**Hand-over note: television cabinet for a furniture retailer**

I visited a retailer of country-style furniture. They want a floor-standing TV console cabinet with a heavy, rustic look and two cupboard doors faced with stacked twigs, a few of them painted. They expect to sell 100 a year. Our works cost should stay near €450.

What it must do:
- Carry a television of up to 40 kg.
- Hold three players or receivers, each up to 440 mm wide, 150 mm high, 380 mm deep and 12 kg, worked by infrared remote control. No shelf may sag more than 1 mm.
- Give two closed cupboards for 12 kg each.
- Let a mains plug 42 mm across pass from the wall into every space.
- Measure at most 1.7 m long, 600 mm deep and 850 mm high.
- Weigh at most 70 kg. It arrives assembled and two people carry it in.
- Stand with its top against the wall, over a skirting board 20 mm thick.

Doors:
- The twigs come dried, 8 to 11 mm thick. We cut them to length. A broken one must be replaceable by itself.
- Each door opens at least 120°.
- A shut door stays shut when a toddler pulls its handle with 120 N.
- With 250 N pressing down on the free edge of an open door, nothing may come loose.
- With 400 N there the door may suffer, but the empty cabinet must not tip. Owners accept screws in their wall.

It lives in heated homes, with humidity from 30 to 65% over the year. Nothing may bind or split.

We are a small furniture workshop. Our router works with an 8 mm cutter, so inside corners come out round, and we can't buy planed boards wider than 200 mm. There is no money for special tooling.

# The design

**What the brief comes to**

The television and five loads of 12 kg make 100 kg, or 981 N. A door edge about 390 mm from its hinge turns 250 N into nearly 100 N·m. Across its grain, pine moves about 1.1% in a year at this humidity, so wide solid pieces must be free to move.

**Decisions**

1. **Receivers in an open centre bay, a cupboard at each side.** Three units side by side need 3 × 448 = 1344 mm plus uprights, which leaves no useful cupboards within 1.7 m. Stacked, they take one bay 448 mm wide with three compartments 172 mm high. The bay has no door, so remotes work. The case is 1460 mm: two posts and two centre stiles of 57, two door openings of 392, and the bay.

2. **A post-and-rail frame with plywood inside.** A plain plywood box is quicker, but every front edge needs lipping and it looks thin. Solid pine 57 × 70 mm gives the heavy look and holds 25 mm hinge screws. Plywood does the wide work because it hardly moves.

3. **Pine, not oak.** The cabinet holds about 0.075 m³ of solid wood. Oak is some 200 kg/m³ heavier and would add 15 kg to the 59.8 kg, passing the 70 kg limit. The cost aim points the same way.

4. **A top that slides on its frame.** Four boards of 130 mm make a slab 1524 × 520 × 38 mm. It overhangs the back by 30 mm, clearing the skirting and leaving room for cables. Its two screw rows are 390 mm apart, so the wood between them moves 390 × 1.1% = 4.3 mm. The front row sits in round holes. The rear row has 14 mm slots for 4.8 mm screws, which give 4.6 mm each way. All eight screws are driven from inside the cupboards.

5. **The back works as a web.** I count half the 981 N on the lower rear rail, 245 N under each partition. Alone, that 62 × 38 mm rail would sag about 9 mm over its 1346 mm span. The 4 mm back is therefore screwed to both rear rails and both posts, making a panel 686 mm deep. The lower front rail has no such help, so it is 57 mm high. At the stile mortise, counting only the 36 mm of wood below, its stress is 245 × 420.5 / (70 × 36² / 6) = 6.8 MPa. Ordinary knotty pine takes about 18.

6. **Shelves of 18 mm plywood.** With 118 N at mid-span and a stiffness of 5 GPa, sag is 118 × 448³ / (48 × 5000 × 193,400) = 0.23 mm. Taken alone at 9 mm thick, a shelf would sag eight times that, over the limit.

7. **Hinged frame doors.** Sliding doors would park in front of the receivers and block the remotes. A solid door 386 mm wide would swell 4.2 mm, more than its 3 mm gap. In a frame only the two 80 mm stiles count, 1.8 mm together.

8. **Butt hinges with the pin 3.5 mm proud.** Common concealed hinges stop near 110°. These let the door fold back to 187°, onto its post. Set 356 mm apart, the upper one is pulled with (250 × 387.5 + 20 × 194.5) / 356 = 283 N, including the door's weight. The leaf pries, so each of its three screws sees 283 × 25 / (3 × 12) = 197 N. I estimate pull-out at 1000 N.

9. **Twigs laid in rebates from behind.** Drilled sockets would mean 94 holes a door, each matched to its twig. Instead each stile has a rebate 12 mm wide and 16 mm deep. Twigs 249 mm long rest 11.5 mm on each ledge. Sponge tape 10 mm thick, under a screwed strip, is squeezed 20% by an 8 mm twig and 50% by an 11 mm one. Three grades, 47 twigs a door, come to 18 × 8 + 20 × 9.5 + 9 × 11 = 433 mm in a 440 mm field. In damp air that stack may swell 433 × 1.1% = 4.8 mm; packed to 439 mm, it would have 1 mm of room and push back into the tape. The 7 mm left is shared out evenly, 0.15 mm between neighbours.

10. **A wooden turn button for each door.** A common cupboard magnet holds 40 to 60 N. With 120 N on the ring, the door edge pushes on the button with 120 × 347.5 / 387.5 = 108 N. A maple finger 10 mm thick takes that: the steeper one, 32° from upright, meets the door's edge up to 20 / sin 32° = 38 mm from its screw, so at the screw hole it sees at most 108 × 38 / (13.8 × 10² / 6) = 18 MPa, and maple bears some 100. A wave washer gives the friction that holds it at any angle.

11. **Straps against tipping.** With both doors open, the centre of mass is about 200 mm behind the front feet, so the empty cabinet tips near 300 N. Standing 400 N unaided would take about 80 kg. Two straps to the wall share roughly 70 N instead. Bare end grain would scratch the floor as the cabinet is pushed back, so each foot has a felt glide 6 mm thick. The front ones sit only 2 mm behind the feet's faces, because further back they would let the cabinet tip sooner.

**Making 100 a year**

- Posts, rails and stiles: sawn from planed pine, then routed. Case mortises have corners relieved by the 8 mm cutter, so square tenons seat, and a 2 mm lead-in. They are 1 mm deeper than the tenons, so shoulders close.
- Door mortises: round-ended slots, longer than their square tenons.
- Top boards: sawn, edges rounded, drilled, edge-glued.
- Floor, partitions, shelves, sides and back: sawn from 18, 9 and 4 mm plywood, with routed housings and 50 mm cable holes.
- Twigs: dried salt cedar shoots, drawn as straight cedar rods, sawn to one length, stained with the bark on or painted.
- Strips and stops: sawn pine, drilled. Buttons: routed maple.

**Bought**

Loose-pin hinges 50 × 50 × 2 mm, ring pulls on M4 studs, screws, washers, nuts, sponge tape, felt glides, and straps rated 450 N with wall fixings.

**Putting it together**

1. Glue shelf fronts to shelves and centre stiles to partitions, then close these into the bay.
2. Glue up each end: two posts, two side rails and a panel.
3. Glue the floor to the lower front rail. Add the bay, then the upper front rail.
4. Push on the left end, enter the loose rear rails, and push on the right end. Then screw the floor to the rear rail.
5. Screw on the top from below, then the back and the straps.
6. Glue the door frames, then stain the case and doors. Fit the pulls, turn each frame face down and lay in twigs, evenly spaced, then tape and strips.
7. Tip the case back and screw a glide under each foot. Fit stops and hinges, hang the doors open, and add the buttons.

**Check against the brief**

- Television 40 kg: met; the slab alone sees 392 × 1346 / 4 / (520 × 38² / 6) = 1.1 MPa of pine's 18.
- Receivers: met; 448 × 172 mm openings, 456 mm deep, with open fronts.
- Shelf load and sag: met by calculation for the two shelves, 0.23 mm. Not shown for the floor under the third receiver: the lower front rail alone would sag 9 × 62 × 38³ / (70 × 57³) = 2.4 mm. What floor, stiles and upper rail take off this, and the back off the rear rail's sag, must be worked out before release, and the rail made higher if over 1 mm remains.
- Cupboards, 12 kg each: met; the floor of each sees 118 × 324 / 4 / (392 × 18² / 6) = 0.5 MPa, and plywood takes over 10.
- Plug: met; a 50 mm hole in all five spaces. Plugs go through before the cabinet is pushed back, as only 30 mm stays free behind it.
- Size: met; 1524 × 520 × 750 mm.
- Mass: met; 59.8 kg.
- Skirting: met; 30 mm of room.
- Twigs: met; 8 to 11 mm fit, and one lifts out with the strips off.
- Opening: met; 187°.
- Toddler's pull: met by calculation. The button's short heel levers its screw with up to 108 × (38 + 8) / 8 = 620 N, the price of a small button; the screw sits 26 mm deep in pine, deeper than the hinge screws that I put at 1000 N.
- 250 N on a door: to be tested. The hinge screws see 197 N of an estimated 1000, but the glued door corners are not worked out, and must be before release.
- Tipping at 400 N: met by calculation only once the owner has fixed the straps.
- Humidity: met for the door frames, and for the top, which moves at most 4.3 mm against 4.6 each way. Not shown for the twigs: if they move like pine, their stack may swell 4.8 mm and the two door rails 2 × 73 × 1.1% = 1.6 mm, together 6.4 mm against 7 mm of room, too close on a guess. Before release, their movement must be measured, the room widened if it falls short, and the stack tested through a dry and a damp spell; thin gaps will show in dry air.
- Cost: not costed. Pine, stock plywood, bought fittings and no tooling serve it; the many tenons work against it. A costing must settle it before the first batch.

Other weak spots: bowed or tapered twigs need picking so that each stack, pushed together, leaves 7 mm of its field free, and uneven plywood thickness eats into the 0.2 mm joint play, so housings and grooves must be routed to the measured sheet.

design.py (build123d, millimetres) builds the pieces and their assembly, and ends with product, the parts list, where each made piece names the folder of its shop programs. Its other words: bodies: what moves as one, the first standing still; joins: how the copies of a body hold; joints: a tree, each at 0 in the pose drawn; stops: copies that meet at the end of a range; order: each copy with the way it comes from, and how far; show: about six seconds of the product at work; carries: the load of its use; yearly: how many are made in a year; spec: the ratings, loads, sizes and flows of such a product.

FILE: design.py
"""Rustic pine TV console: tenoned frame, three open compartments, two twig doors."""
from math import atan, degrees

from build123d import *


# Case: its front is y = 0
WIDTH, HEIGHT = 1460, 750
DEPTH = 460
POST, RAIL, FRAME = 57, 38, 70  # wide face, narrow face and depth of the frame's stock
FOOT, BAY, EASE = 25, 448, 2
PLY, SIDE_PLY, BACK_PLY = 18, 9, 4
CABLE_HOLE = 50

# Glued joints
FIT, END_ROOM = 0.2, 1  # play at the glue faces; room at sawn ends, so that shoulders close
MORTISE, SHOULDER, TENON, STUB = 18, 9, 30, 20
RELIEF, RELIEF_IN = 8, 2.5  # the cutter runs into each corner, so that square tenons seat
LEAD_IN = 2  # chamfer at the mouth of the case's mortises, under the shoulders
REBATE, GROOVE, HOUSING, BACK_LAP = 12, 8, 6, 20

# Top
TOP_LENGTH, TOP_THICK = 1524, 38
TOP_BOARDS, BOARD = 4, 130
TOP_CORNER, TOP_EDGE = 10, 6
TOP_PITCH = 280  # the screws stand over the cupboards, where a driver has room
TOP_HOLE, TOP_SLOT, TOP_PILOT = 5.5, (14, 6.5), (3.2, 33)

# Doors
GAP, DOOR_STILE, DOOR_RAIL = 3, 80, 73
DOOR_PLAY = 1  # behind the flush door, so that the button passes a swollen one
DOOR_THICK, DOOR_MORTISE, DOOR_TENON, DOOR_SHOULDER = 25, 9.7, 32, 15
STOP_LENGTH, STOP_WIDE, STOP_THICK, STOP_PITCH = 540, 20, 14, 230

# Twigs: graded shoots, spaced from rail to rail; rows count from below
THIN_TWIG, TWIG, THICK_TWIG, TWIGS = 8, 9.5, 11, 47
THIN_ROWS = (1, 4, 7, 9, 11, 13, 15, 18, 21, 24, 25, 28, 31, 33, 34, 37, 39, 43)
THICK_ROWS = (3, 6, 10, 16, 17, 23, 29, 41, 45)
PAINTED = {  # thick ones, by door and row
    "Coral twig": [("left", 41)], "Blue twig": [("left", 29), ("right", 16)],
    "Red twig": [("left", 17), ("right", 29)], "Turquoise twig": [("left", 6)],
    "Teal twig": [("right", 45)], "Orange twig": [("right", 3)]}
TWIG_HOLD, TWIG_REBATE = 12, 16  # width and depth of the rebate behind each stile
STRIP_WIDE, STRIP_THICK, STRIP_SCREW, STRIP_PITCH = 30, 8, 21, 180  # a screwed strip covers it
TAPE = 10  # sponge under the strip presses thin and thick ends alike into the rebate

# Fittings
HINGE_LENGTH, HINGE_PITCH, KNUCKLE = 50, 356, 7
LEAF, LEAF_THICK, LEAF_CORNER, PIN = 25, 2, 4, 3
LEAF_SCREWS, LEAF_SCREW, LEAF_PITCH, LEAF_PILOT = 3, 13, 18, (2, 25.5)
SCREW_HOLE, SCREW_HEAD, SCREW_PILOT = 3.2, 6, (2, 18)  # for 3 mm wood screws
PULL_Z, RING, RING_WIRE, ROSE, EYE, EYE_OUT = 418, 38, 5, 20, 12, 8
STUD_HOLE, STUD_LENGTH = 4.5, 32  # the pull's M4 stud
BUTTON_X, BUTTON_Z, BUTTON_LEAN = 264, 584, {"left": 57, "right": 32}
BUTTON_REACH, BUTTON_WIDE, BUTTON_TIP, BUTTON_TAPER = 52, 18, 6, 30
BUTTON_THICK, BUTTON_EDGE = 10, 1
BUTTON_HOLE, BUTTON_PILOT = 4.2, (2.6, 29)
WAVE, WASHER, TOP_WASHER = 0.5, 1, 1.2  # thicknesses
WAVE_TRAVEL = 0.2  # left in the wave washer, so that the button can swell
STRAP_LENGTH, STRAP_WIDE, STRAP_THICK, STRAP_PITCH = 150, 25, 1.5, 1050  # anti-tip straps
GLIDE, GLIDE_THICK, GLIDE_SEAT = 30, 6, 3  # under each foot; the screw's head sits halfway, clear of the floor

CASE_TOP = HEIGHT - TOP_THICK
SPAN, SIDE_SPAN = WIDTH - 2 * POST, DEPTH - 2 * FRAME
POST_X, STILE_X = (WIDTH - POST) / 2, (BAY + POST) / 2
GLIDE_Y = FRAME / 2 - EASE - GLIDE / 2  # outward from a post's middle, against tipping
FRONT_Y, REAR_Y, REAR_RAIL = FRAME / 2, DEPTH - FRAME / 2, FRAME - 2 * BACK_PLY
FLOOR_Z = FOOT + POST
LOWER_Z, UPPER_Z, REAR_LOWER_Z = FOOT + POST / 2, CASE_TOP - RAIL / 2, FLOOR_Z - PLY - RAIL / 2
SIDE_RAIL_Z = (LOWER_Z, CASE_TOP - POST / 2)
OPENING = CASE_TOP - RAIL - FLOOR_Z
MID_Z = FLOOR_Z + OPENING / 2
SHELF_Z = [FLOOR_Z + n * (OPENING + RAIL) / 3 for n in (1, 2)]
PANEL_Y = FRAME - REBATE
PANEL_DEPTH = DEPTH - BACK_PLY - PANEL_Y
PARTITION_X = (BAY + PLY) / 2
BACK_Z = REAR_LOWER_Z - RAIL / 2
DOOR_X = (SPAN + BAY) / 4 + POST / 2
CABLE_HOLES = [(0, z + CABLE_HOLE / 2) for z in (FLOOR_Z, *SHELF_Z)]
CABLE_HOLES += [(x, FLOOR_Z + CABLE_HOLE / 2) for x in (-DOOR_X, DOOR_X)]  # in the cupboards
FIELD_WIDE = (SPAN - BAY) / 2 - POST - 2 * GAP - 2 * DOOR_STILE
DOOR_HIGH = OPENING - 2 * GAP
FIELD_HIGH = DOOR_HIGH - 2 * DOOR_RAIL
DOOR_STILE_X = (FIELD_WIDE + DOOR_STILE) / 2
HINGE_X, HINGE_Y = (SPAN - GAP) / 2, -KNUCKLE / 2
STOP_Y = DOOR_THICK + DOOR_PLAY + STOP_WIDE / 2
SIDES = {"left": -1, "right": 1}
LEFT, RIGHT, FRONT, REAR, DOWN, UP = (-1, 0, 0), (1, 0, 0), (0, -1, 0), (0, 1, 0), (0, 0, -1), (0, 0, 1)
ABOVE = (Align.CENTER, Align.CENTER, Align.MIN)
BELOW = (Align.CENTER, Align.CENTER, Align.MAX)


def row(count, pitch, middle=0):
    return [middle + (n - (count - 1) / 2) * pitch for n in range(count)]


BOARD_Y, STRAP_X = row(TOP_BOARDS, BOARD, DEPTH / 2), row(2, STRAP_PITCH)
TOP_SCREW_X = row(2, TOP_PITCH, -DOOR_X) + row(2, TOP_PITCH, DOOR_X)
FLOOR_SCREWS = [(x, (PANEL_DEPTH - REAR_RAIL) / 2, 0) for x in TOP_SCREW_X]  # into the rear rail
HINGE_Z, STOP_SCREW_Z = row(2, HINGE_PITCH), row(3, STOP_PITCH)  # from the middle of the door
DOOR_RAIL_Z, STRIP_SCREW_Z = row(2, DOOR_HIGH - DOOR_RAIL), row(3, STRIP_PITCH)
STRIP_PILOTS = [(DOOR_STILE / 2 - STRIP_SCREW, DOOR_THICK / 2, z) for z in STRIP_SCREW_Z]
STACK = [THIN_TWIG if n in THIN_ROWS else THICK_TWIG if n in THICK_ROWS else TWIG for n in range(TWIGS)]
TWIG_GAP = (FIELD_HIGH - sum(STACK)) / (TWIGS - 1)  # lets the stack swell
TWIG_YZ = [((DOOR_THICK + size) / 2 - TWIG_REBATE, sum(STACK[:n]) + n * TWIG_GAP + (size - FIELD_HIGH) / 2)
           for n, size in enumerate(STACK)]
UNPAINTED = [(hand, n) for hand in SIDES for n in range(TWIGS) if (hand, n) not in sum(PAINTED.values(), [])]
NATURAL = {name: [(hand, n) for hand, n in UNPAINTED if STACK[n] == size]
           for name, size in (("Thin twig", THIN_TWIG), ("Twig", TWIG), ("Thick twig", THICK_TWIG))}
BACK_SCREW_X, BACK_SCREW_Z = row(7, 210), row(3, 200, MID_Z)  # in the rails, in the posts
BACK_SCREWS = [(x, z) for z in (REAR_LOWER_Z, UPPER_Z) for x in BACK_SCREW_X]
BACK_SCREWS += [(x, z) for x in row(2, SPAN + BACK_LAP) for z in BACK_SCREW_Z]


# Features. A place on a face has z pointing out of the wood and x along the grain.

def on_face(at, out, grain=UP):
    return Plane(at, x_dir=grain, z_dir=out).location


def tenoned(length, deep, face, tenon):
    """A frame member along x with a four-shouldered tenon at each end."""
    with BuildPart() as member:
        Box(length, deep, face)
        Box(length + 2 * tenon, MORTISE - FIT, face - 2 * SHOULDER - FIT)
    return member.part


def mortise(face, tenon):
    with BuildPart() as room:
        with BuildSketch():
            Rectangle(face - 2 * SHOULDER, MORTISE)
            with GridLocations(face - 2 * SHOULDER - 2 * RELIEF_IN, MORTISE - 2 * RELIEF_IN, 2, 2):
                Circle(RELIEF / 2)
        extrude(amount=-tenon - END_ROOM)
        with BuildSketch():
            RectangleRounded(face - 2 * SHOULDER + 2 * LEAD_IN, MORTISE + 2 * LEAD_IN, RELIEF_IN + LEAD_IN)
        extrude(amount=-RELIEF_IN, taper=45)
    return room.part


def hinge_seat():
    """Room for a leaf on either side of the pin, which lies along x."""
    with BuildPart() as room:
        with BuildSketch():
            RectangleRounded(HINGE_LENGTH + FIT, 2 * LEAF + FIT, LEAF_CORNER)
        extrude(amount=-LEAF_THICK)
        with GridLocations(LEAF_PITCH, 2 * LEAF_SCREW, LEAF_SCREWS, 2):
            Cylinder(LEAF_PILOT[0] / 2, LEAF_PILOT[1], align=BELOW)
    return room.part


def pilot(diameter, depth):
    with BuildPart() as room:
        Cylinder(diameter / 2, depth, align=BELOW)
    return room.part


def cut(room, *places):
    with Locations(*places):
        add(room, mode=Mode.SUBTRACT)


# Top: four edge-glued boards

def make_outer_board():
    with BuildPart() as board:
        Box(TOP_LENGTH, BOARD, TOP_THICK, align=ABOVE)
        fillet(board.edges().filter_by(Axis.Z).group_by(Axis.Y)[0], TOP_CORNER)
        fillet(board.edges().filter_by(Plane.XY) - board.edges().group_by(Axis.Y)[-1], TOP_EDGE)
        cut(pilot(*TOP_PILOT), *[Location((x, FRONT_Y - BOARD_Y[0], 0), (180, 0, 0)) for x in TOP_SCREW_X])
    return board.part


def make_inner_board():
    with BuildPart() as board:
        Box(TOP_LENGTH, BOARD, TOP_THICK, align=ABOVE)
        fillet(board.edges().filter_by(Axis.Y), TOP_EDGE)
    return board.part


# Frame

def post(side, toward):
    """A corner post whose side rails lie toward +y (1) or -y (-1)."""
    with BuildPart() as leg:
        with Locations((0, 0, GLIDE_THICK)):
            Box(POST, FRAME, CASE_TOP - GLIDE_THICK, align=ABOVE)
        fillet(leg.edges().filter_by(Axis.Z).filter_by(lambda edge: edge.center().X * side > 0), EASE)
        low, high = SIDE_RAIL_Z
        cut(mortise(POST, STUB), *[on_face((0, toward * FRAME / 2, z), (0, toward, 0)) for z in (low, high)])
        with Locations((0, toward * FRAME / 2, (low + high) / 2)):
            Box(SIDE_PLY + FIT, 2 * GROOVE, high - low, mode=Mode.SUBTRACT)
        cut(pilot(*SCREW_PILOT), Location((0, -toward * GLIDE_Y, GLIDE_THICK), (180, 0, 0)))
    return leg.part


def make_front_post(side):
    x, out = -side * POST / 2, (-side, 0, 0)
    with BuildPart() as leg:
        add(post(side, 1))
        cut(mortise(POST, TENON), on_face((x, 0, LOWER_Z), out))
        cut(mortise(RAIL, TENON), on_face((x, 0, UPPER_Z), out))
        cut(hinge_seat(), *[on_face((x, HINGE_Y - FRONT_Y, MID_Z + z), out) for z in HINGE_Z])
    return leg.part


def make_rear_post(side):
    x, out = -side * POST / 2, (-side, 0, 0)
    with BuildPart() as leg:
        add(post(side, -1))
        cut(mortise(RAIL, TENON), *[on_face((x, 0, z), out) for z in (REAR_LOWER_Z, UPPER_Z)])
        with Locations((x, FRAME / 2, 0)):
            Box(2 * BACK_LAP, 2 * BACK_PLY, CASE_TOP, align=ABOVE, mode=Mode.SUBTRACT)
        cut(pilot(*SCREW_PILOT), *[on_face((x + side * BACK_LAP / 2, REAR_RAIL / 2, z), REAR) for z in BACK_SCREW_Z])
    return leg.part


def make_lower_front_rail():
    with BuildPart() as rail:
        add(tenoned(SPAN, FRAME, POST, TENON))
        cut(mortise(POST, STUB), *[(x, 0, POST / 2) for x in (-STILE_X, STILE_X)])
        with Locations((0, FRAME / 2, POST / 2)):  # ledge for the floor
            Box(SPAN, 2 * REBATE, 2 * PLY, mode=Mode.SUBTRACT)
    return rail.part


def make_upper_front_rail():
    with BuildPart() as rail:
        add(tenoned(SPAN, FRAME, RAIL, TENON))
        cut(mortise(POST, STUB), *[Location((x, 0, -RAIL / 2), (180, 0, 0)) for x in (-STILE_X, STILE_X)])
        with Locations(*[(x, 0) for x in TOP_SCREW_X]):
            Hole(TOP_HOLE / 2)
    return rail.part


def rear_rail():
    with BuildPart() as rail:
        add(tenoned(SPAN, REAR_RAIL, RAIL, TENON))
        cut(pilot(*SCREW_PILOT), *[on_face((x, REAR_RAIL / 2, 0), REAR) for x in BACK_SCREW_X])
    return rail.part


def make_lower_rear_rail():  # the floor is screwed onto it once the posts have located it
    with BuildPart() as rail:
        add(rear_rail())
        cut(pilot(*SCREW_PILOT), *[(x, 0, RAIL / 2) for x in TOP_SCREW_X])
    return rail.part


def make_upper_rear_rail():  # its slots let the top swell and shrink
    with BuildPart() as rail:
        add(rear_rail())
        cut(pilot(*TOP_PILOT), *[on_face((x, REAR_RAIL / 2, 0), REAR) for x in STRAP_X])
        with BuildSketch(), Locations(*[(x, 0) for x in TOP_SCREW_X]):
            SlotOverall(*TOP_SLOT, rotation=90)
        extrude(amount=RAIL, both=True, mode=Mode.SUBTRACT)
    return rail.part


def make_side_rail():
    with BuildPart() as rail:
        add(tenoned(SIDE_SPAN, POST, POST, STUB))
        with Locations((0, 0, POST / 2)):
            Box(SIDE_SPAN, SIDE_PLY + FIT, 2 * GROOVE, mode=Mode.SUBTRACT)
    return rail.part


def make_centre_stile(side):
    x = side * POST / 2  # the face toward the door
    with BuildPart() as stile:
        add(tenoned(OPENING, FRAME, POST, STUB), rotation=(0, 90, 0))
        cut(mortise(RAIL, STUB), *[on_face((-x, 0, z - RAIL / 2 - MID_Z), (-side, 0, 0)) for z in SHELF_Z])
        with Locations((-x, FRAME / 2, 0)):  # rebate for the partition
            Box(2 * PLY, 2 * REBATE, OPENING, mode=Mode.SUBTRACT)
        cut(pilot(*SCREW_PILOT), *[on_face((x, STOP_Y - FRONT_Y, z), (side, 0, 0)) for z in STOP_SCREW_Z])
        cut(pilot(*BUTTON_PILOT), on_face((side * (BUTTON_X - STILE_X), -FRONT_Y, BUTTON_Z - MID_Z), FRONT))
    return stile.part


def make_shelf_front():
    with BuildPart() as front:
        add(tenoned(BAY, FRAME, RAIL, STUB))
        fillet(front.edges().filter_by(Axis.X).group_by(Axis.Y)[0], EASE)
        with Locations((0, FRAME / 2, RAIL / 2)):
            Box(BAY, 2 * REBATE, 2 * PLY, mode=Mode.SUBTRACT)
    return front.part


# Plywood panels

def make_floor():
    with BuildPart() as floor:
        Box(SPAN - END_ROOM, PANEL_DEPTH, PLY, align=BELOW)
        with GridLocations(2 * PARTITION_X, 0, 2, 1):
            Box(PLY + FIT, PANEL_DEPTH, 2 * HOUSING, mode=Mode.SUBTRACT)
        with Locations(*FLOOR_SCREWS):
            CounterSinkHole(SCREW_HOLE / 2, SCREW_HEAD / 2, counter_sink_angle=90)
    return floor.part


def make_partition(side):
    with BuildPart() as wall:
        with BuildSketch(Plane.YZ):
            with Locations((0, MID_Z - HOUSING / 2)):
                Rectangle(PANEL_DEPTH, OPENING + HOUSING)
            between = PANEL_DEPTH - REBATE - REAR_RAIL  # it rises between the upper rails
            with Locations(((REBATE - REAR_RAIL) / 2, CASE_TOP - RAIL)):
                Rectangle(between, RAIL, align=(Align.CENTER, Align.MIN))
                with Locations(*[(y, RELIEF_IN) for y in row(2, between + 2 * RELIEF_IN)]):
                    Circle(RELIEF / 2, mode=Mode.SUBTRACT)
        extrude(amount=PLY / 2, both=True)
        with Locations(*[(-side * PLY / 2, 0, z - PLY) for z in SHELF_Z]):
            Box(2 * HOUSING, PANEL_DEPTH, PLY + FIT, align=ABOVE, mode=Mode.SUBTRACT)
    return wall.part


def make_shelf():
    with BuildPart() as shelf:
        Box(BAY + 2 * HOUSING - END_ROOM, PANEL_DEPTH, PLY, align=BELOW)
    return shelf.part


def make_side_panel():
    with BuildPart() as panel:
        Box(SIDE_PLY, SIDE_SPAN + 2 * GROOVE - END_ROOM, CASE_TOP - POST - FLOOR_Z + 2 * GROOVE - END_ROOM)
    return panel.part


def make_back():
    with BuildPart() as back:
        with BuildSketch(Plane.XZ):
            with Locations((0, (BACK_Z + CASE_TOP) / 2)):
                Rectangle(SPAN + 2 * BACK_LAP - END_ROOM, CASE_TOP - BACK_Z)
            with Locations(*CABLE_HOLES):
                Circle(CABLE_HOLE / 2, mode=Mode.SUBTRACT)
            with Locations(*[(x, UPPER_Z) for x in STRAP_X]):
                Circle(TOP_HOLE / 2, mode=Mode.SUBTRACT)
        extrude(amount=BACK_PLY)
        with Locations(*[on_face((x, 0, z), REAR) for x, z in BACK_SCREWS]):
            CounterSinkHole(SCREW_HOLE / 2, SCREW_HEAD / 2, counter_sink_angle=90)
    return back.part


# Doors

def door_stile():
    """Mortised on its +x edge, and rebated there from behind between the rails."""
    with BuildPart() as stile:
        Box(DOOR_STILE, DOOR_THICK, DOOR_HIGH)
        with BuildSketch(Plane.YZ.offset(DOOR_STILE / 2)), Locations((DOOR_THICK / 2, 0)):
            RectangleRounded(2 * TWIG_REBATE, FIELD_HIGH, RELIEF / 2)
        extrude(amount=-TWIG_HOLD, mode=Mode.SUBTRACT)
        with BuildSketch(Plane.YZ.offset(DOOR_STILE / 2)), Locations(*[(0, z) for z in DOOR_RAIL_Z]):
            SlotCenterToCenter(DOOR_RAIL - 2 * DOOR_SHOULDER, DOOR_MORTISE, rotation=90)
        extrude(amount=-DOOR_TENON - END_ROOM, mode=Mode.SUBTRACT)
        cut(pilot(*SCREW_PILOT), *[on_face(at, REAR) for at in STRIP_PILOTS])
    return stile.part


def make_hinge_stile():
    with BuildPart() as stile:
        add(door_stile())
        cut(hinge_seat(), *[on_face((-DOOR_STILE / 2, HINGE_Y - DOOR_THICK / 2, z), (-1, 0, 0)) for z in HINGE_Z])
    return stile.part


def make_pull_stile(side):  # the left door's stands end for end
    with BuildPart() as stile:
        add(door_stile())
        with Locations(on_face((0, 0, side * (PULL_Z - MID_Z)), FRONT)):
            Hole(STUD_HOLE / 2)
    return stile.part


def make_door_rail():
    with BuildPart() as rail:
        Box(FIELD_WIDE, DOOR_THICK, DOOR_RAIL)
        Box(FIELD_WIDE + 2 * DOOR_TENON, DOOR_MORTISE - FIT, DOOR_RAIL - 2 * DOOR_SHOULDER)
    return rail.part


def make_twig(size):
    with BuildPart() as twig:
        Cylinder(size / 2, FIELD_WIDE + 2 * TWIG_HOLD - END_ROOM, rotation=(0, 90, 0))
    return twig.part


def make_twig_strip():
    with BuildPart() as strip:
        with Locations((0, STRIP_SCREW - STRIP_WIDE / 2)):
            Box(FIELD_HIGH, STRIP_WIDE, STRIP_THICK, align=BELOW)
        with Locations(*[(x, 0) for x in STRIP_SCREW_Z]):
            CounterSinkHole(SCREW_HOLE / 2, SCREW_HEAD / 2, counter_sink_angle=90)
    return strip.part


def make_door_stop():
    with BuildPart() as stop:
        Box(STOP_LENGTH, STOP_WIDE, STOP_THICK, align=BELOW)
        with Locations(*[(x, 0) for x in STOP_SCREW_Z]):
            CounterSinkHole(SCREW_HOLE / 2, SCREW_HEAD / 2, counter_sink_angle=90)
    return stop.part


def make_turn_button():
    half, waist = BUTTON_WIDE / 2, BUTTON_REACH - BUTTON_TAPER
    with BuildPart() as button:
        with BuildSketch() as outline:
            Polygon((-half, -half), (waist, -half), (BUTTON_REACH, -BUTTON_TIP / 2),
                    (BUTTON_REACH, BUTTON_TIP / 2), (waist, half), (-half, half), align=None)
            fillet(outline.vertices(), EASE)
        extrude(amount=BUTTON_THICK)
        fillet(button.edges().filter_by(Plane.XY), BUTTON_EDGE)  # the lower round leads onto the door
        Hole(BUTTON_HOLE / 2)
    return button.part


# Bought parts

def make_leaf(knuckles):
    """A butt hinge's leaf with three or two of the five knuckles; the pin lies along z."""
    pitch = HINGE_LENGTH / 5
    with BuildPart() as leaf:
        with Locations((-KNUCKLE / 2, 0, 0)):
            Box(LEAF_THICK, LEAF, HINGE_LENGTH, align=(Align.MIN, Align.MIN, Align.CENTER))
        fillet(leaf.edges().filter_by(Axis.X).group_by(Axis.Y)[-1], LEAF_CORNER)
        Cylinder(KNUCKLE / 2, HINGE_LENGTH)
        with Locations(*[(0, 0, z) for z in row(5 - knuckles, 2 * pitch)]):
            Box(KNUCKLE + FIT, KNUCKLE + FIT, pitch + FIT / 4, mode=Mode.SUBTRACT)
        Hole(PIN / 2)
        with Locations(*[on_face((-GAP / 2, LEAF_SCREW, z), (1, 0, 0)) for z in row(LEAF_SCREWS, LEAF_PITCH)]):
            CounterSinkHole(SCREW_HOLE / 2, SCREW_HEAD / 2, counter_sink_angle=90)
    return leaf.part


def make_hinge_pin():
    with BuildPart() as pin:
        Cylinder((PIN - FIT / 4) / 2, HINGE_LENGTH, align=BELOW)
        Cylinder(2.5, 1.5, align=ABOVE)
    return pin.part


def make_pull_eye():
    with BuildPart() as eye:
        Cone(ROSE / 2, EYE / 2, 3, align=ABOVE)
        Cylinder(2, STUD_LENGTH, align=BELOW)  # M4 stud
        with Locations(Location((0, 0, EYE_OUT), (0, 90, 0))):
            Sphere(EYE / 2)
            Cylinder(RING_WIRE / 2 + 0.75, ROSE, mode=Mode.SUBTRACT)
    return eye.part


def make_pull_ring():
    with BuildPart() as ring:
        Torus(RING / 2, RING_WIRE / 2)
    return ring.part

def make_sponge_tape():  # as the twigs' ends squeeze it, by a third on average
    with BuildPart() as tape:
        with BuildSketch(Plane.YZ):
            with Locations(((DOOR_THICK - TAPE) / 2, 0)):
                Rectangle(TAPE, FIELD_HIGH - END_ROOM)
            for at, size in zip(TWIG_YZ, STACK):
                with Locations(at):
                    Circle(size / 2 - FIT, mode=Mode.SUBTRACT)
        extrude(amount=TAPE / 2, both=True)
    return tape.part


def make_wall_strap():  # it hangs as delivered; the owner screws its lower eye to the wall
    with BuildPart() as strap:
        with Locations(((STRAP_WIDE - STRAP_LENGTH) / 2, 0)):
            Box(STRAP_LENGTH, STRAP_WIDE, STRAP_THICK, align=ABOVE)
            with GridLocations(STRAP_LENGTH - STRAP_WIDE, 0, 2, 1):
                Hole(TOP_HOLE / 2)
    return strap.part


def revolved(*profile):
    with BuildPart() as body:
        with BuildSketch(Plane.XZ):
            Polygon(*profile, align=None)
        revolve(axis=Axis.Z)
    return body.part


def make_wood_screw(d, length):
    return revolved((0, 0), (0, -length), (d / 2, 1.2 * d - length), (d / 2, -d / 2), (d, 0))


def make_pan_screw(d, length):
    return revolved((0, -length), (d / 2, 0.8 * d - length), (d / 2, 0), (0.95 * d, 0),
                    (0.95 * d, d / 2), (0.65 * d, 0.8 * d), (0, 0.8 * d))

def make_washer(bore, outside, thick):
    return revolved((bore / 2, 0), (outside / 2, 0), (outside / 2, thick), (bore / 2, thick))


def make_glide():  # z points from the foot to the floor
    hole, head = SCREW_HOLE / 2, SCREW_HEAD / 2 + FIT
    return revolved((hole, 0), (GLIDE / 2, 0), (GLIDE / 2, GLIDE_THICK), (head, GLIDE_THICK),
                    (head, GLIDE_SEAT + FIT), (hole, GLIDE_SEAT + FIT - head + hole))


def make_lock_nut():
    with BuildPart() as nut:
        with BuildSketch():
            RegularPolygon(3.5, 6, major_radius=False)
            Circle(2, mode=Mode.SUBTRACT)
        extrude(amount=3.2)
        add(make_washer(4, 6.6, 5))
    return nut.part


if __name__ == "__main__":
    outer_board, inner_board = make_outer_board(), make_inner_board()
    side_rail, side_panel, shelf_front, shelf = make_side_rail(), make_side_panel(), make_shelf_front(), make_shelf()
    hinge_stile, door_rail = make_hinge_stile(), make_door_rail()
    twig_strip, tape = make_twig_strip(), make_sponge_tape()
    thin_twig, twig, thick_twig = make_twig(THIN_TWIG), make_twig(TWIG), make_twig(THICK_TWIG)
    door_screw, back_screw, top_screw = make_wood_screw(3, 25), make_wood_screw(3, 20), make_pan_screw(4.8, 70)
    washer, top_washer = make_washer(4.3, 12, WASHER), make_washer(5.3, 15, TOP_WASHER)

    sides = SIDES.values()
    panel_y = PANEL_Y + PANEL_DEPTH / 2
    door = {s: Location((s * DOOR_X, DOOR_THICK / 2, MID_Z)) for s in sides}
    stiles = {(s, edge): door[s] * Location((edge * DOOR_STILE_X, 0, 0), (0, 90 + edge * 90, 0))
              for s in sides for edge in sides}
    twigs = {(hand, n): door[s] * Pos(0, *at) for hand, s in SIDES.items() for n, at in enumerate(TWIG_YZ)}
    strips = [place * on_face(STRIP_PILOTS[1], REAR) * Pos(Z=STRIP_THICK) for place in stiles.values()]
    side_rails = [on_face((s * POST_X, DEPTH / 2, z), (0, 0, up), REAR)
                  for s in sides for z, up in zip(SIDE_RAIL_Z, (1, -1))]
    hinges = [(s, Location((s * HINGE_X, HINGE_Y, MID_Z + z))) for s in sides for z in HINGE_Z]
    post_leaves = [place * Rot(Y=90 + s * 90) for s, place in hinges]
    door_leaves = [place * Rot(Y=180) for place in post_leaves]
    leaf_holes = [on_face((-GAP / 2, LEAF_SCREW, z), (1, 0, 0)) for z in row(LEAF_SCREWS, LEAF_PITCH)]
    stops = [on_face((s * (BAY / 2 + POST + STOP_THICK), STOP_Y, MID_Z), (s, 0, 0)) for s in sides]
    pulls = [Location((s * (DOOR_X - DOOR_STILE_X), 0, PULL_Z), (90, 0, 0)) for s in sides]
    buttons = [on_face((s * BUTTON_X, 0, BUTTON_Z), FRONT) * Rot(Z=-s * BUTTON_LEAN[hand])
               for hand, s in SIDES.items()]
    fixings = [Location((x, y, CASE_TOP - RAIL), (180, 0, 0)) for y in (FRONT_Y, REAR_Y) for x in TOP_SCREW_X]
    straps = [on_face((x, DEPTH, UPPER_Z), REAR) for x in STRAP_X]
    glides = [Location((s * POST_X, y, GLIDE_THICK), (180, 0, 0))
              for s in sides for y in (FRONT_Y - GLIDE_Y, REAR_Y + GLIDE_Y)]

    assembly = Compound(children=[
        Location((0, BOARD_Y[0], CASE_TOP)) * outer_board,  # Outer board-1
        Location((0, BOARD_Y[3], CASE_TOP), (0, 0, 180)) * outer_board,  # Outer board-2
        *[Location((0, y, CASE_TOP)) * inner_board for y in BOARD_Y[1:3]],  # Inner board
        Location((-POST_X, FRONT_Y, 0)) * make_front_post(-1),  # Front post left-1
        Location((POST_X, FRONT_Y, 0)) * make_front_post(1),  # Front post right-1
        Location((-POST_X, REAR_Y, 0)) * make_rear_post(-1),  # Rear post left-1
        Location((POST_X, REAR_Y, 0)) * make_rear_post(1),  # Rear post right-1
        Location((0, FRONT_Y, LOWER_Z)) * make_lower_front_rail(),  # Lower front rail-1
        Location((0, FRONT_Y, UPPER_Z)) * make_upper_front_rail(),  # Upper front rail-1
        Location((0, REAR_Y, REAR_LOWER_Z)) * make_lower_rear_rail(),  # Lower rear rail-1
        Location((0, REAR_Y, UPPER_Z)) * make_upper_rear_rail(),  # Upper rear rail-1
        *[place * side_rail for place in side_rails],  # Side rail
        *[Location((s * POST_X, DEPTH / 2, sum(SIDE_RAIL_Z) / 2)) * side_panel for s in sides],  # Side panel
        Location((-STILE_X, FRONT_Y, MID_Z)) * make_centre_stile(-1),  # Centre stile left-1
        Location((STILE_X, FRONT_Y, MID_Z)) * make_centre_stile(1),  # Centre stile right-1
        Location((-PARTITION_X, panel_y, 0)) * make_partition(-1),  # Partition left-1
        Location((PARTITION_X, panel_y, 0)) * make_partition(1),  # Partition right-1
        *[Location((0, FRONT_Y, z - RAIL / 2)) * shelf_front for z in SHELF_Z],  # Shelf front
        *[Location((0, panel_y, z)) * shelf for z in SHELF_Z],  # Shelf
        Location((0, panel_y, FLOOR_Z)) * make_floor(),  # Floor-1
        Location((0, DEPTH, 0)) * make_back(),  # Back-1
        *[stiles[s, s] * hinge_stile for s in sides],  # Hinge stile
        stiles[-1, 1] * make_pull_stile(-1),  # Pull stile-1
        stiles[1, -1] * make_pull_stile(1),  # Pull stile right-1
        *[door[s] * Pos(Z=z) * door_rail for s in sides for z in DOOR_RAIL_Z],  # Door rail
        *[twigs[at] * thin_twig for at in NATURAL["Thin twig"]],  # Thin twig
        *[twigs[at] * twig for at in NATURAL["Twig"]],  # Twig
        *[twigs[at] * thick_twig for at in NATURAL["Thick twig"]],  # Thick twig
        *[twigs[at] * thick_twig for at in PAINTED["Coral twig"]],  # Coral twig
        *[twigs[at] * thick_twig for at in PAINTED["Blue twig"]],  # Blue twig
        *[twigs[at] * thick_twig for at in PAINTED["Red twig"]],  # Red twig
        *[twigs[at] * thick_twig for at in PAINTED["Turquoise twig"]],  # Turquoise twig
        *[twigs[at] * thick_twig for at in PAINTED["Teal twig"]],  # Teal twig
        *[twigs[at] * thick_twig for at in PAINTED["Orange twig"]],  # Orange twig
        *[place * twig_strip for place in strips],  # Twig strip
        *[door[s] * Pos(X=x) * tape for s in sides for x in row(2, FIELD_WIDE + TWIG_HOLD)],  # Sponge tape
        *[place * Pos(X=z) * door_screw for place in strips for z in STRIP_SCREW_Z],  # Strip screw
        *[place * make_door_stop() for place in stops],  # Door stop
        *[place * make_turn_button() for place in buttons],  # Turn button
        *[place * make_leaf(3) for place in post_leaves],  # Post leaf
        *[place * make_leaf(2) for place in door_leaves],  # Door leaf
        *[place * Pos(Z=HINGE_LENGTH / 2) * make_hinge_pin() for s, place in hinges],  # Hinge pin
        *[place * hole * door_screw for place in post_leaves + door_leaves for hole in leaf_holes],  # Hinge screw
        *[place * make_pull_eye() for place in pulls],  # Pull eye
        *[place * Pos(0, -RING / 2, EYE_OUT) * make_pull_ring() for place in pulls],  # Pull ring
        *[place * Pos(Z=-DOOR_THICK - WASHER) * washer for place in pulls],  # Pull washer
        *[place * Location((0, 0, -DOOR_THICK - WASHER), (180, 0, 0)) * make_lock_nut() for place in pulls],  # Pull nut
        *[place * Pos(Z=BUTTON_THICK) * washer for place in buttons],  # Button washer
        *[place * Pos(Z=BUTTON_THICK + WASHER) * make_washer(4.3, 9, WAVE) for place in buttons],  # Wave washer
        *[place * Pos(Z=BUTTON_THICK + WASHER + WAVE + WAVE_TRAVEL) * make_pan_screw(3.9, 38) for place in buttons],  # Button screw
        *[place * Pos(X=z) * make_wood_screw(3, 30) for place in stops for z in STOP_SCREW_Z],  # Stop screw
        *[place * top_washer for place in fixings],  # Top washer
        *[place * Pos(Z=TOP_WASHER) * top_screw for place in fixings],  # Top screw
        *[on_face((x, DEPTH, z), REAR) * back_screw for x, z in BACK_SCREWS],  # Back screw
        *[Location((0, panel_y, FLOOR_Z)) * Pos(at) * make_wood_screw(3, 35) for at in FLOOR_SCREWS],  # Floor screw
        *[place * make_wall_strap() for place in straps],  # Wall strap
        *[place * Pos(Z=STRAP_THICK) * top_washer for place in straps],  # Strap washer
        *[place * Pos(Z=STRAP_THICK + TOP_WASHER) * make_pan_screw(4.8, 38) for place in straps],  # Strap screw
        *[place * make_glide() for place in glides],  # Glide
        *[place * Pos(Z=GLIDE_SEAT) * back_screw for place in glides],  # Glide screw
    ])


def copies(name, count, group=1):
    """The names in the first, second, ... group of so many copies."""
    return [f"{name}-{count * (group - 1) + n + 1}" for n in range(count)]


def put(names, way, travel=60):
    return {"put": names if isinstance(names, list) else [names], "from": way, "travel": travel}


def glue(piece, *others):
    return [[piece, other, "glue"] for other in others]


def made(material, finish, *names):
    return {name: {"folder": name.lower().replace(" ", "_"), "material": material, "finish": finish} for name in names}


SWING = round(180 + 2 * degrees(atan(-HINGE_Y / POST)), 1)  # the door folds back onto its post
SHUT = -round(degrees(atan(DOOR_PLAY / (FIELD_WIDE + 2 * DOOR_STILE))), 2)  # pushed in against its stop
BOARDS = ["Outer board-1", "Inner board-1", "Inner board-2", "Outer board-2"]
PULL_STILES = {"left": "Pull stile-1", "right": "Pull stile right-1"}
TOP_SCREWS = 2 * len(TOP_SCREW_X)
TWIG_AT = {at: f"{name}-{k}" for name, rows in {**NATURAL, **PAINTED}.items() for k, at in enumerate(rows, 1)}

joins = [[a, b, "glue"] for a, b in zip(BOARDS, BOARDS[1:])]
joins += glue("Floor-1", "Lower front rail-1")
bodies, joints, limits, groups, hanging = {"case": []}, [], [], [], []
for n, (hand, s) in enumerate(SIDES.items(), 1):
    inward, outward = [-s, 0, 0], [s, 0, 0]
    front, rear, stile, wall = (f"{name} {hand}-1" for name in ("Front post", "Rear post", "Centre stile", "Partition"))
    hinged, pulled, panel = f"Hinge stile-{n}", PULL_STILES[hand], f"Side panel-{n}"
    end_rails, door_rails = copies("Side rail", 2, n), copies("Door rail", 2, n)
    stack = [TWIG_AT[hand, k] for k in range(TWIGS)]
    covers, pads = copies("Twig strip", 2, n), copies("Sponge tape", 2, n)
    cover_screws = copies("Strip screw", 2 * len(STRIP_SCREW_Z), n)
    post_screws, stile_screws = (copies("Hinge screw", 2 * LEAF_SCREWS, k) for k in (n, n + 2))

    joins += glue(front, "Lower front rail-1", "Upper front rail-1", *end_rails)
    joins += glue(rear, "Lower rear rail-1", "Upper rear rail-1", *end_rails)
    joins += glue(panel, front, rear, *end_rails)
    joins += glue(stile, "Lower front rail-1", "Upper front rail-1", wall, f"Door stop-{n}", *copies("Shelf front", 2))
    joins += glue(wall, "Floor-1", *copies("Shelf", 2)) + glue(f"Shelf-{n}", f"Shelf front-{n}")
    joins += glue(hinged, *door_rails) + glue(pulled, *door_rails)
    for cover, pad in zip(covers, pads):
        joins += glue(cover, pad)
        groups += [{"group": f"taped {cover}", "steps": [{"put": [cover]}, put(pad, FRONT)]}]

    door_steps = [
        {"put": [hinged]}, put(door_rails, inward), put(pulled, inward),
        put(f"@{hand} pull", FRONT), put(f"Pull washer-{n}", REAR), put(f"Pull nut-{n}", REAR),
        put(stack[::2], REAR), put(stack[1::2], REAR),  # the finished frame lies face down
        *[put(f"@taped {cover}", REAR) for cover in covers], put(cover_screws, REAR),
        put(copies("Door leaf", 2, n), outward), put(stile_screws, outward)]
    groups += [
        {"group": f"shelf {n}", "steps": [{"put": [f"Shelf front-{n}"]}, put(f"Shelf-{n}", UP)]},
        {"group": f"{hand} wall", "steps": [{"put": [stile]}, put(wall, REAR)]},
        {"group": f"{hand} end", "steps": [{"put": [front]}, put(end_rails, REAR), put(panel, REAR, DEPTH), put(rear, REAR)]},
        {"group": f"{hand} pull", "steps": [{"put": [f"Pull eye-{n}", f"Pull ring-{n}"]}]},  # bought linked
        {"group": f"{hand} door", "steps": door_steps}]
    hanging += [
        put(f"Door stop-{n}", outward), put(copies("Stop screw", 3, n), outward),
        put(copies("Post leaf", 2, n), inward), put(post_screws, inward),
        {**put(f"@{hand} door", FRONT), "turn": {"at": [s * HINGE_X, HINGE_Y, MID_Z], "axis": [0, 0, s], "angle": 90}},
        put(copies("Hinge pin", 2, n), UP),
        *[put(f"{name}-{n}", FRONT) for name in ("Turn button", "Button washer", "Wave washer", "Button screw")]]

    bodies[f"{hand} door"] = [hinged, pulled, *door_rails, *stack, f"Pull eye-{n}", f"Pull washer-{n}", f"Pull nut-{n}",
                              *copies("Door leaf", 2, n), *stile_screws, *covers, *pads, *cover_screws]
    bodies[f"{hand} button"], bodies[f"{hand} ring"] = [f"Turn button-{n}"], [f"Pull ring-{n}"]
    joints += [
        {"name": f"{hand} button", "type": "hinge", "on": "case", "moves": f"{hand} button",
         "at": [s * BUTTON_X, 0, BUTTON_Z], "axis": [0, -s, 0],
         "holds_by": [f"Button washer-{n}", f"Turn button-{n}"]},  # pressed together by the wave washer
        {"name": f"{hand} door", "type": "hinge", "on": "case", "moves": f"{hand} door",
         "at": [s * HINGE_X, HINGE_Y, MID_Z], "axis": [0, 0, s], "range": [SHUT, SWING],
         "after": {f"{hand} button": BUTTON_LEAN[hand]}},
        {"name": f"{hand} ring", "type": "hinge", "on": f"{hand} door", "moves": f"{hand} ring", "slack": True,
         "at": [s * (DOOR_X - DOOR_STILE_X), -EYE_OUT, PULL_Z], "axis": LEFT}]
    limits += [{"joint": f"{hand} door", "at": SHUT, "between": [pulled, f"Door stop-{n}"]},
               {"joint": f"{hand} door", "at": SWING, "between": [hinged, front]}]

HINGE = {"bought": "loose-pin butt hinge 50 x 50 x 2", "material": "mild steel S235", "finish": "zinc steel"}
PULL = {"bought": "ring pull 43 with M4 eye stud", "material": "mild steel S235", "finish": "blackened steel"}
M4_WASHER = {"bought": "wide washer ISO 7093 4.3 x 12", "material": "mild steel S235", "finish": "zinc steel"}
M5_WASHER = {**M4_WASHER, "bought": "wide washer ISO 7093 5.3 x 15"}
PAINTS = {"Coral twig": "#d9776c paint", "Blue twig": "#2c3358 paint", "Red twig": "#c93a4a paint",
          "Turquoise twig": "#4fb5b0 paint", "Teal twig": "#3d6b66 paint", "Orange twig": "#d8603a paint"}

product = {
    "name": "Rustic TV console with twig doors",
    "yearly": 100,
    "pieces": {
        **made("pine", "walnut stain", "Outer board", "Inner board", "Front post left", "Front post right",
               "Rear post left", "Rear post right", "Lower front rail", "Upper front rail", "Lower rear rail",
               "Upper rear rail", "Side rail", "Centre stile left", "Centre stile right", "Shelf front",
               "Hinge stile", "Pull stile", "Pull stile right", "Door rail", "Twig strip", "Door stop"),
        **made("maple", "walnut stain", "Turn button"),
        **made("plywood", "walnut stain", "Floor", "Partition left", "Partition right", "Shelf", "Side panel", "Back"),
        **made("cedar", "walnut stain", *NATURAL),
        **{name: {"folder": "painted_twig", "material": "cedar", "finish": paint} for name, paint in PAINTS.items()},
        "Post leaf": HINGE, "Door leaf": HINGE, "Hinge pin": HINGE,
        "Pull eye": {**PULL, "threads": [
            {"male": True, "d": 4, "pitch": 0.7, "from": [0, 0, -10], "to": [0, 0, -STUD_LENGTH]}]},
        "Pull ring": PULL,
        "Pull washer": M4_WASHER, "Button washer": M4_WASHER,
        "Pull nut": {"bought": "ISO10511 M4"},
        "Hinge screw": {"bought": "WOOD 3x25"},
        "Strip screw": {"bought": "WOOD 3x25"},
        "Floor screw": {"bought": "WOOD 3x35"},
        "Back screw": {"bought": "WOOD 3x20"},
        "Stop screw": {"bought": "WOOD 3x30"},
        "Button screw": {"bought": "TAPPING 3.9x38", "finish": "blackened steel"},
        "Wave washer": {"bought": "DIN137 M4", "finish": "blackened steel"},
        "Top screw": {"bought": "TAPPING 4.8x70"},
        "Strap screw": {"bought": "TAPPING 4.8x38"},
        "Glide": {"bought": "screw-on felt glide 30 x 6", "material": "fabric", "finish": "black fabric"},
        "Glide screw": {"bought": "WOOD 3x20"},
        "Top washer": M5_WASHER, "Strap washer": M5_WASHER,
        "Sponge tape": {"bought": "self-adhesive EPDM sponge tape 10 x 10", "material": "foam", "finish": "black foam"},
        "Wall strap": {"bought": "anti-tip webbing strap 25 x 150, 450 N, with its wall fixing",
                       "material": "fabric", "finish": "black fabric"}},
    "bodies": bodies,
    "joins": joins,
    "joints": joints,
    "stops": limits,
    "order": [
        *groups,
        {"group": "bay", "steps": [{"put": ["@left wall"]}, put("@shelf 1", RIGHT), put("@shelf 2", RIGHT), put("@right wall", RIGHT)]},
        {"group": "top", "steps": [put(board, REAR) for board in BOARDS]},
        {"put": ["Lower front rail-1"]}, put("Floor-1", UP), put("@bay", UP), put("Upper front rail-1", UP),
        put("@left end", LEFT), {"put": ["Lower rear rail-1", "Upper rear rail-1"], "path": [[40, 0, 0], [0, 100, 0]]},
        put("@right end", RIGHT), put(copies("Floor screw", len(FLOOR_SCREWS)), UP),
        put("@top", UP), put(copies("Top washer", TOP_SCREWS), DOWN), put(copies("Top screw", TOP_SCREWS), DOWN, 80),
        put("Back-1", REAR), put(copies("Back screw", len(BACK_SCREWS)), REAR),
        *[put(copies(name, len(STRAP_X)), REAR) for name in ("Wall strap", "Strap washer", "Strap screw")],
        *[put(copies(name, 4), DOWN) for name in ("Glide", "Glide screw")],
        *hanging],
    "show": [
        {"move": {f"{hand} button": BUTTON_LEAN[hand] for hand in SIDES}, "seconds": 0.8},
        {"move": {f"{hand} ring": 60 for hand in SIDES}, "seconds": 0.5},
        {"move": {f"{hand} door": 110 for hand in SIDES}, "seconds": 2},
        {"move": {f"{hand} door": 0 for hand in SIDES}, "seconds": 1.8},
        {"move": {f"{hand} {part}": 0 for hand in SIDES for part in ("ring", "button")}, "seconds": 0.9}],
    "carries": [{"on": copies("Inner board", 2), "newtons": 500},
                *[{"on": [shelf], "newtons": 150} for shelf in copies("Shelf", 2)],
                {"on": ["Floor-1"], "newtons": 450}],
    "spec": {"size": [TOP_LENGTH, TOP_BOARDS * BOARD, HEIGHT],
             "loads": [{"on": "Pull stile-1", "newtons": 300, "way": DOWN},  # someone leans on a door
                       {"on": "Pull eye-2", "newtons": 150, "way": FRONT}]},  # or pulls at a latched one
}
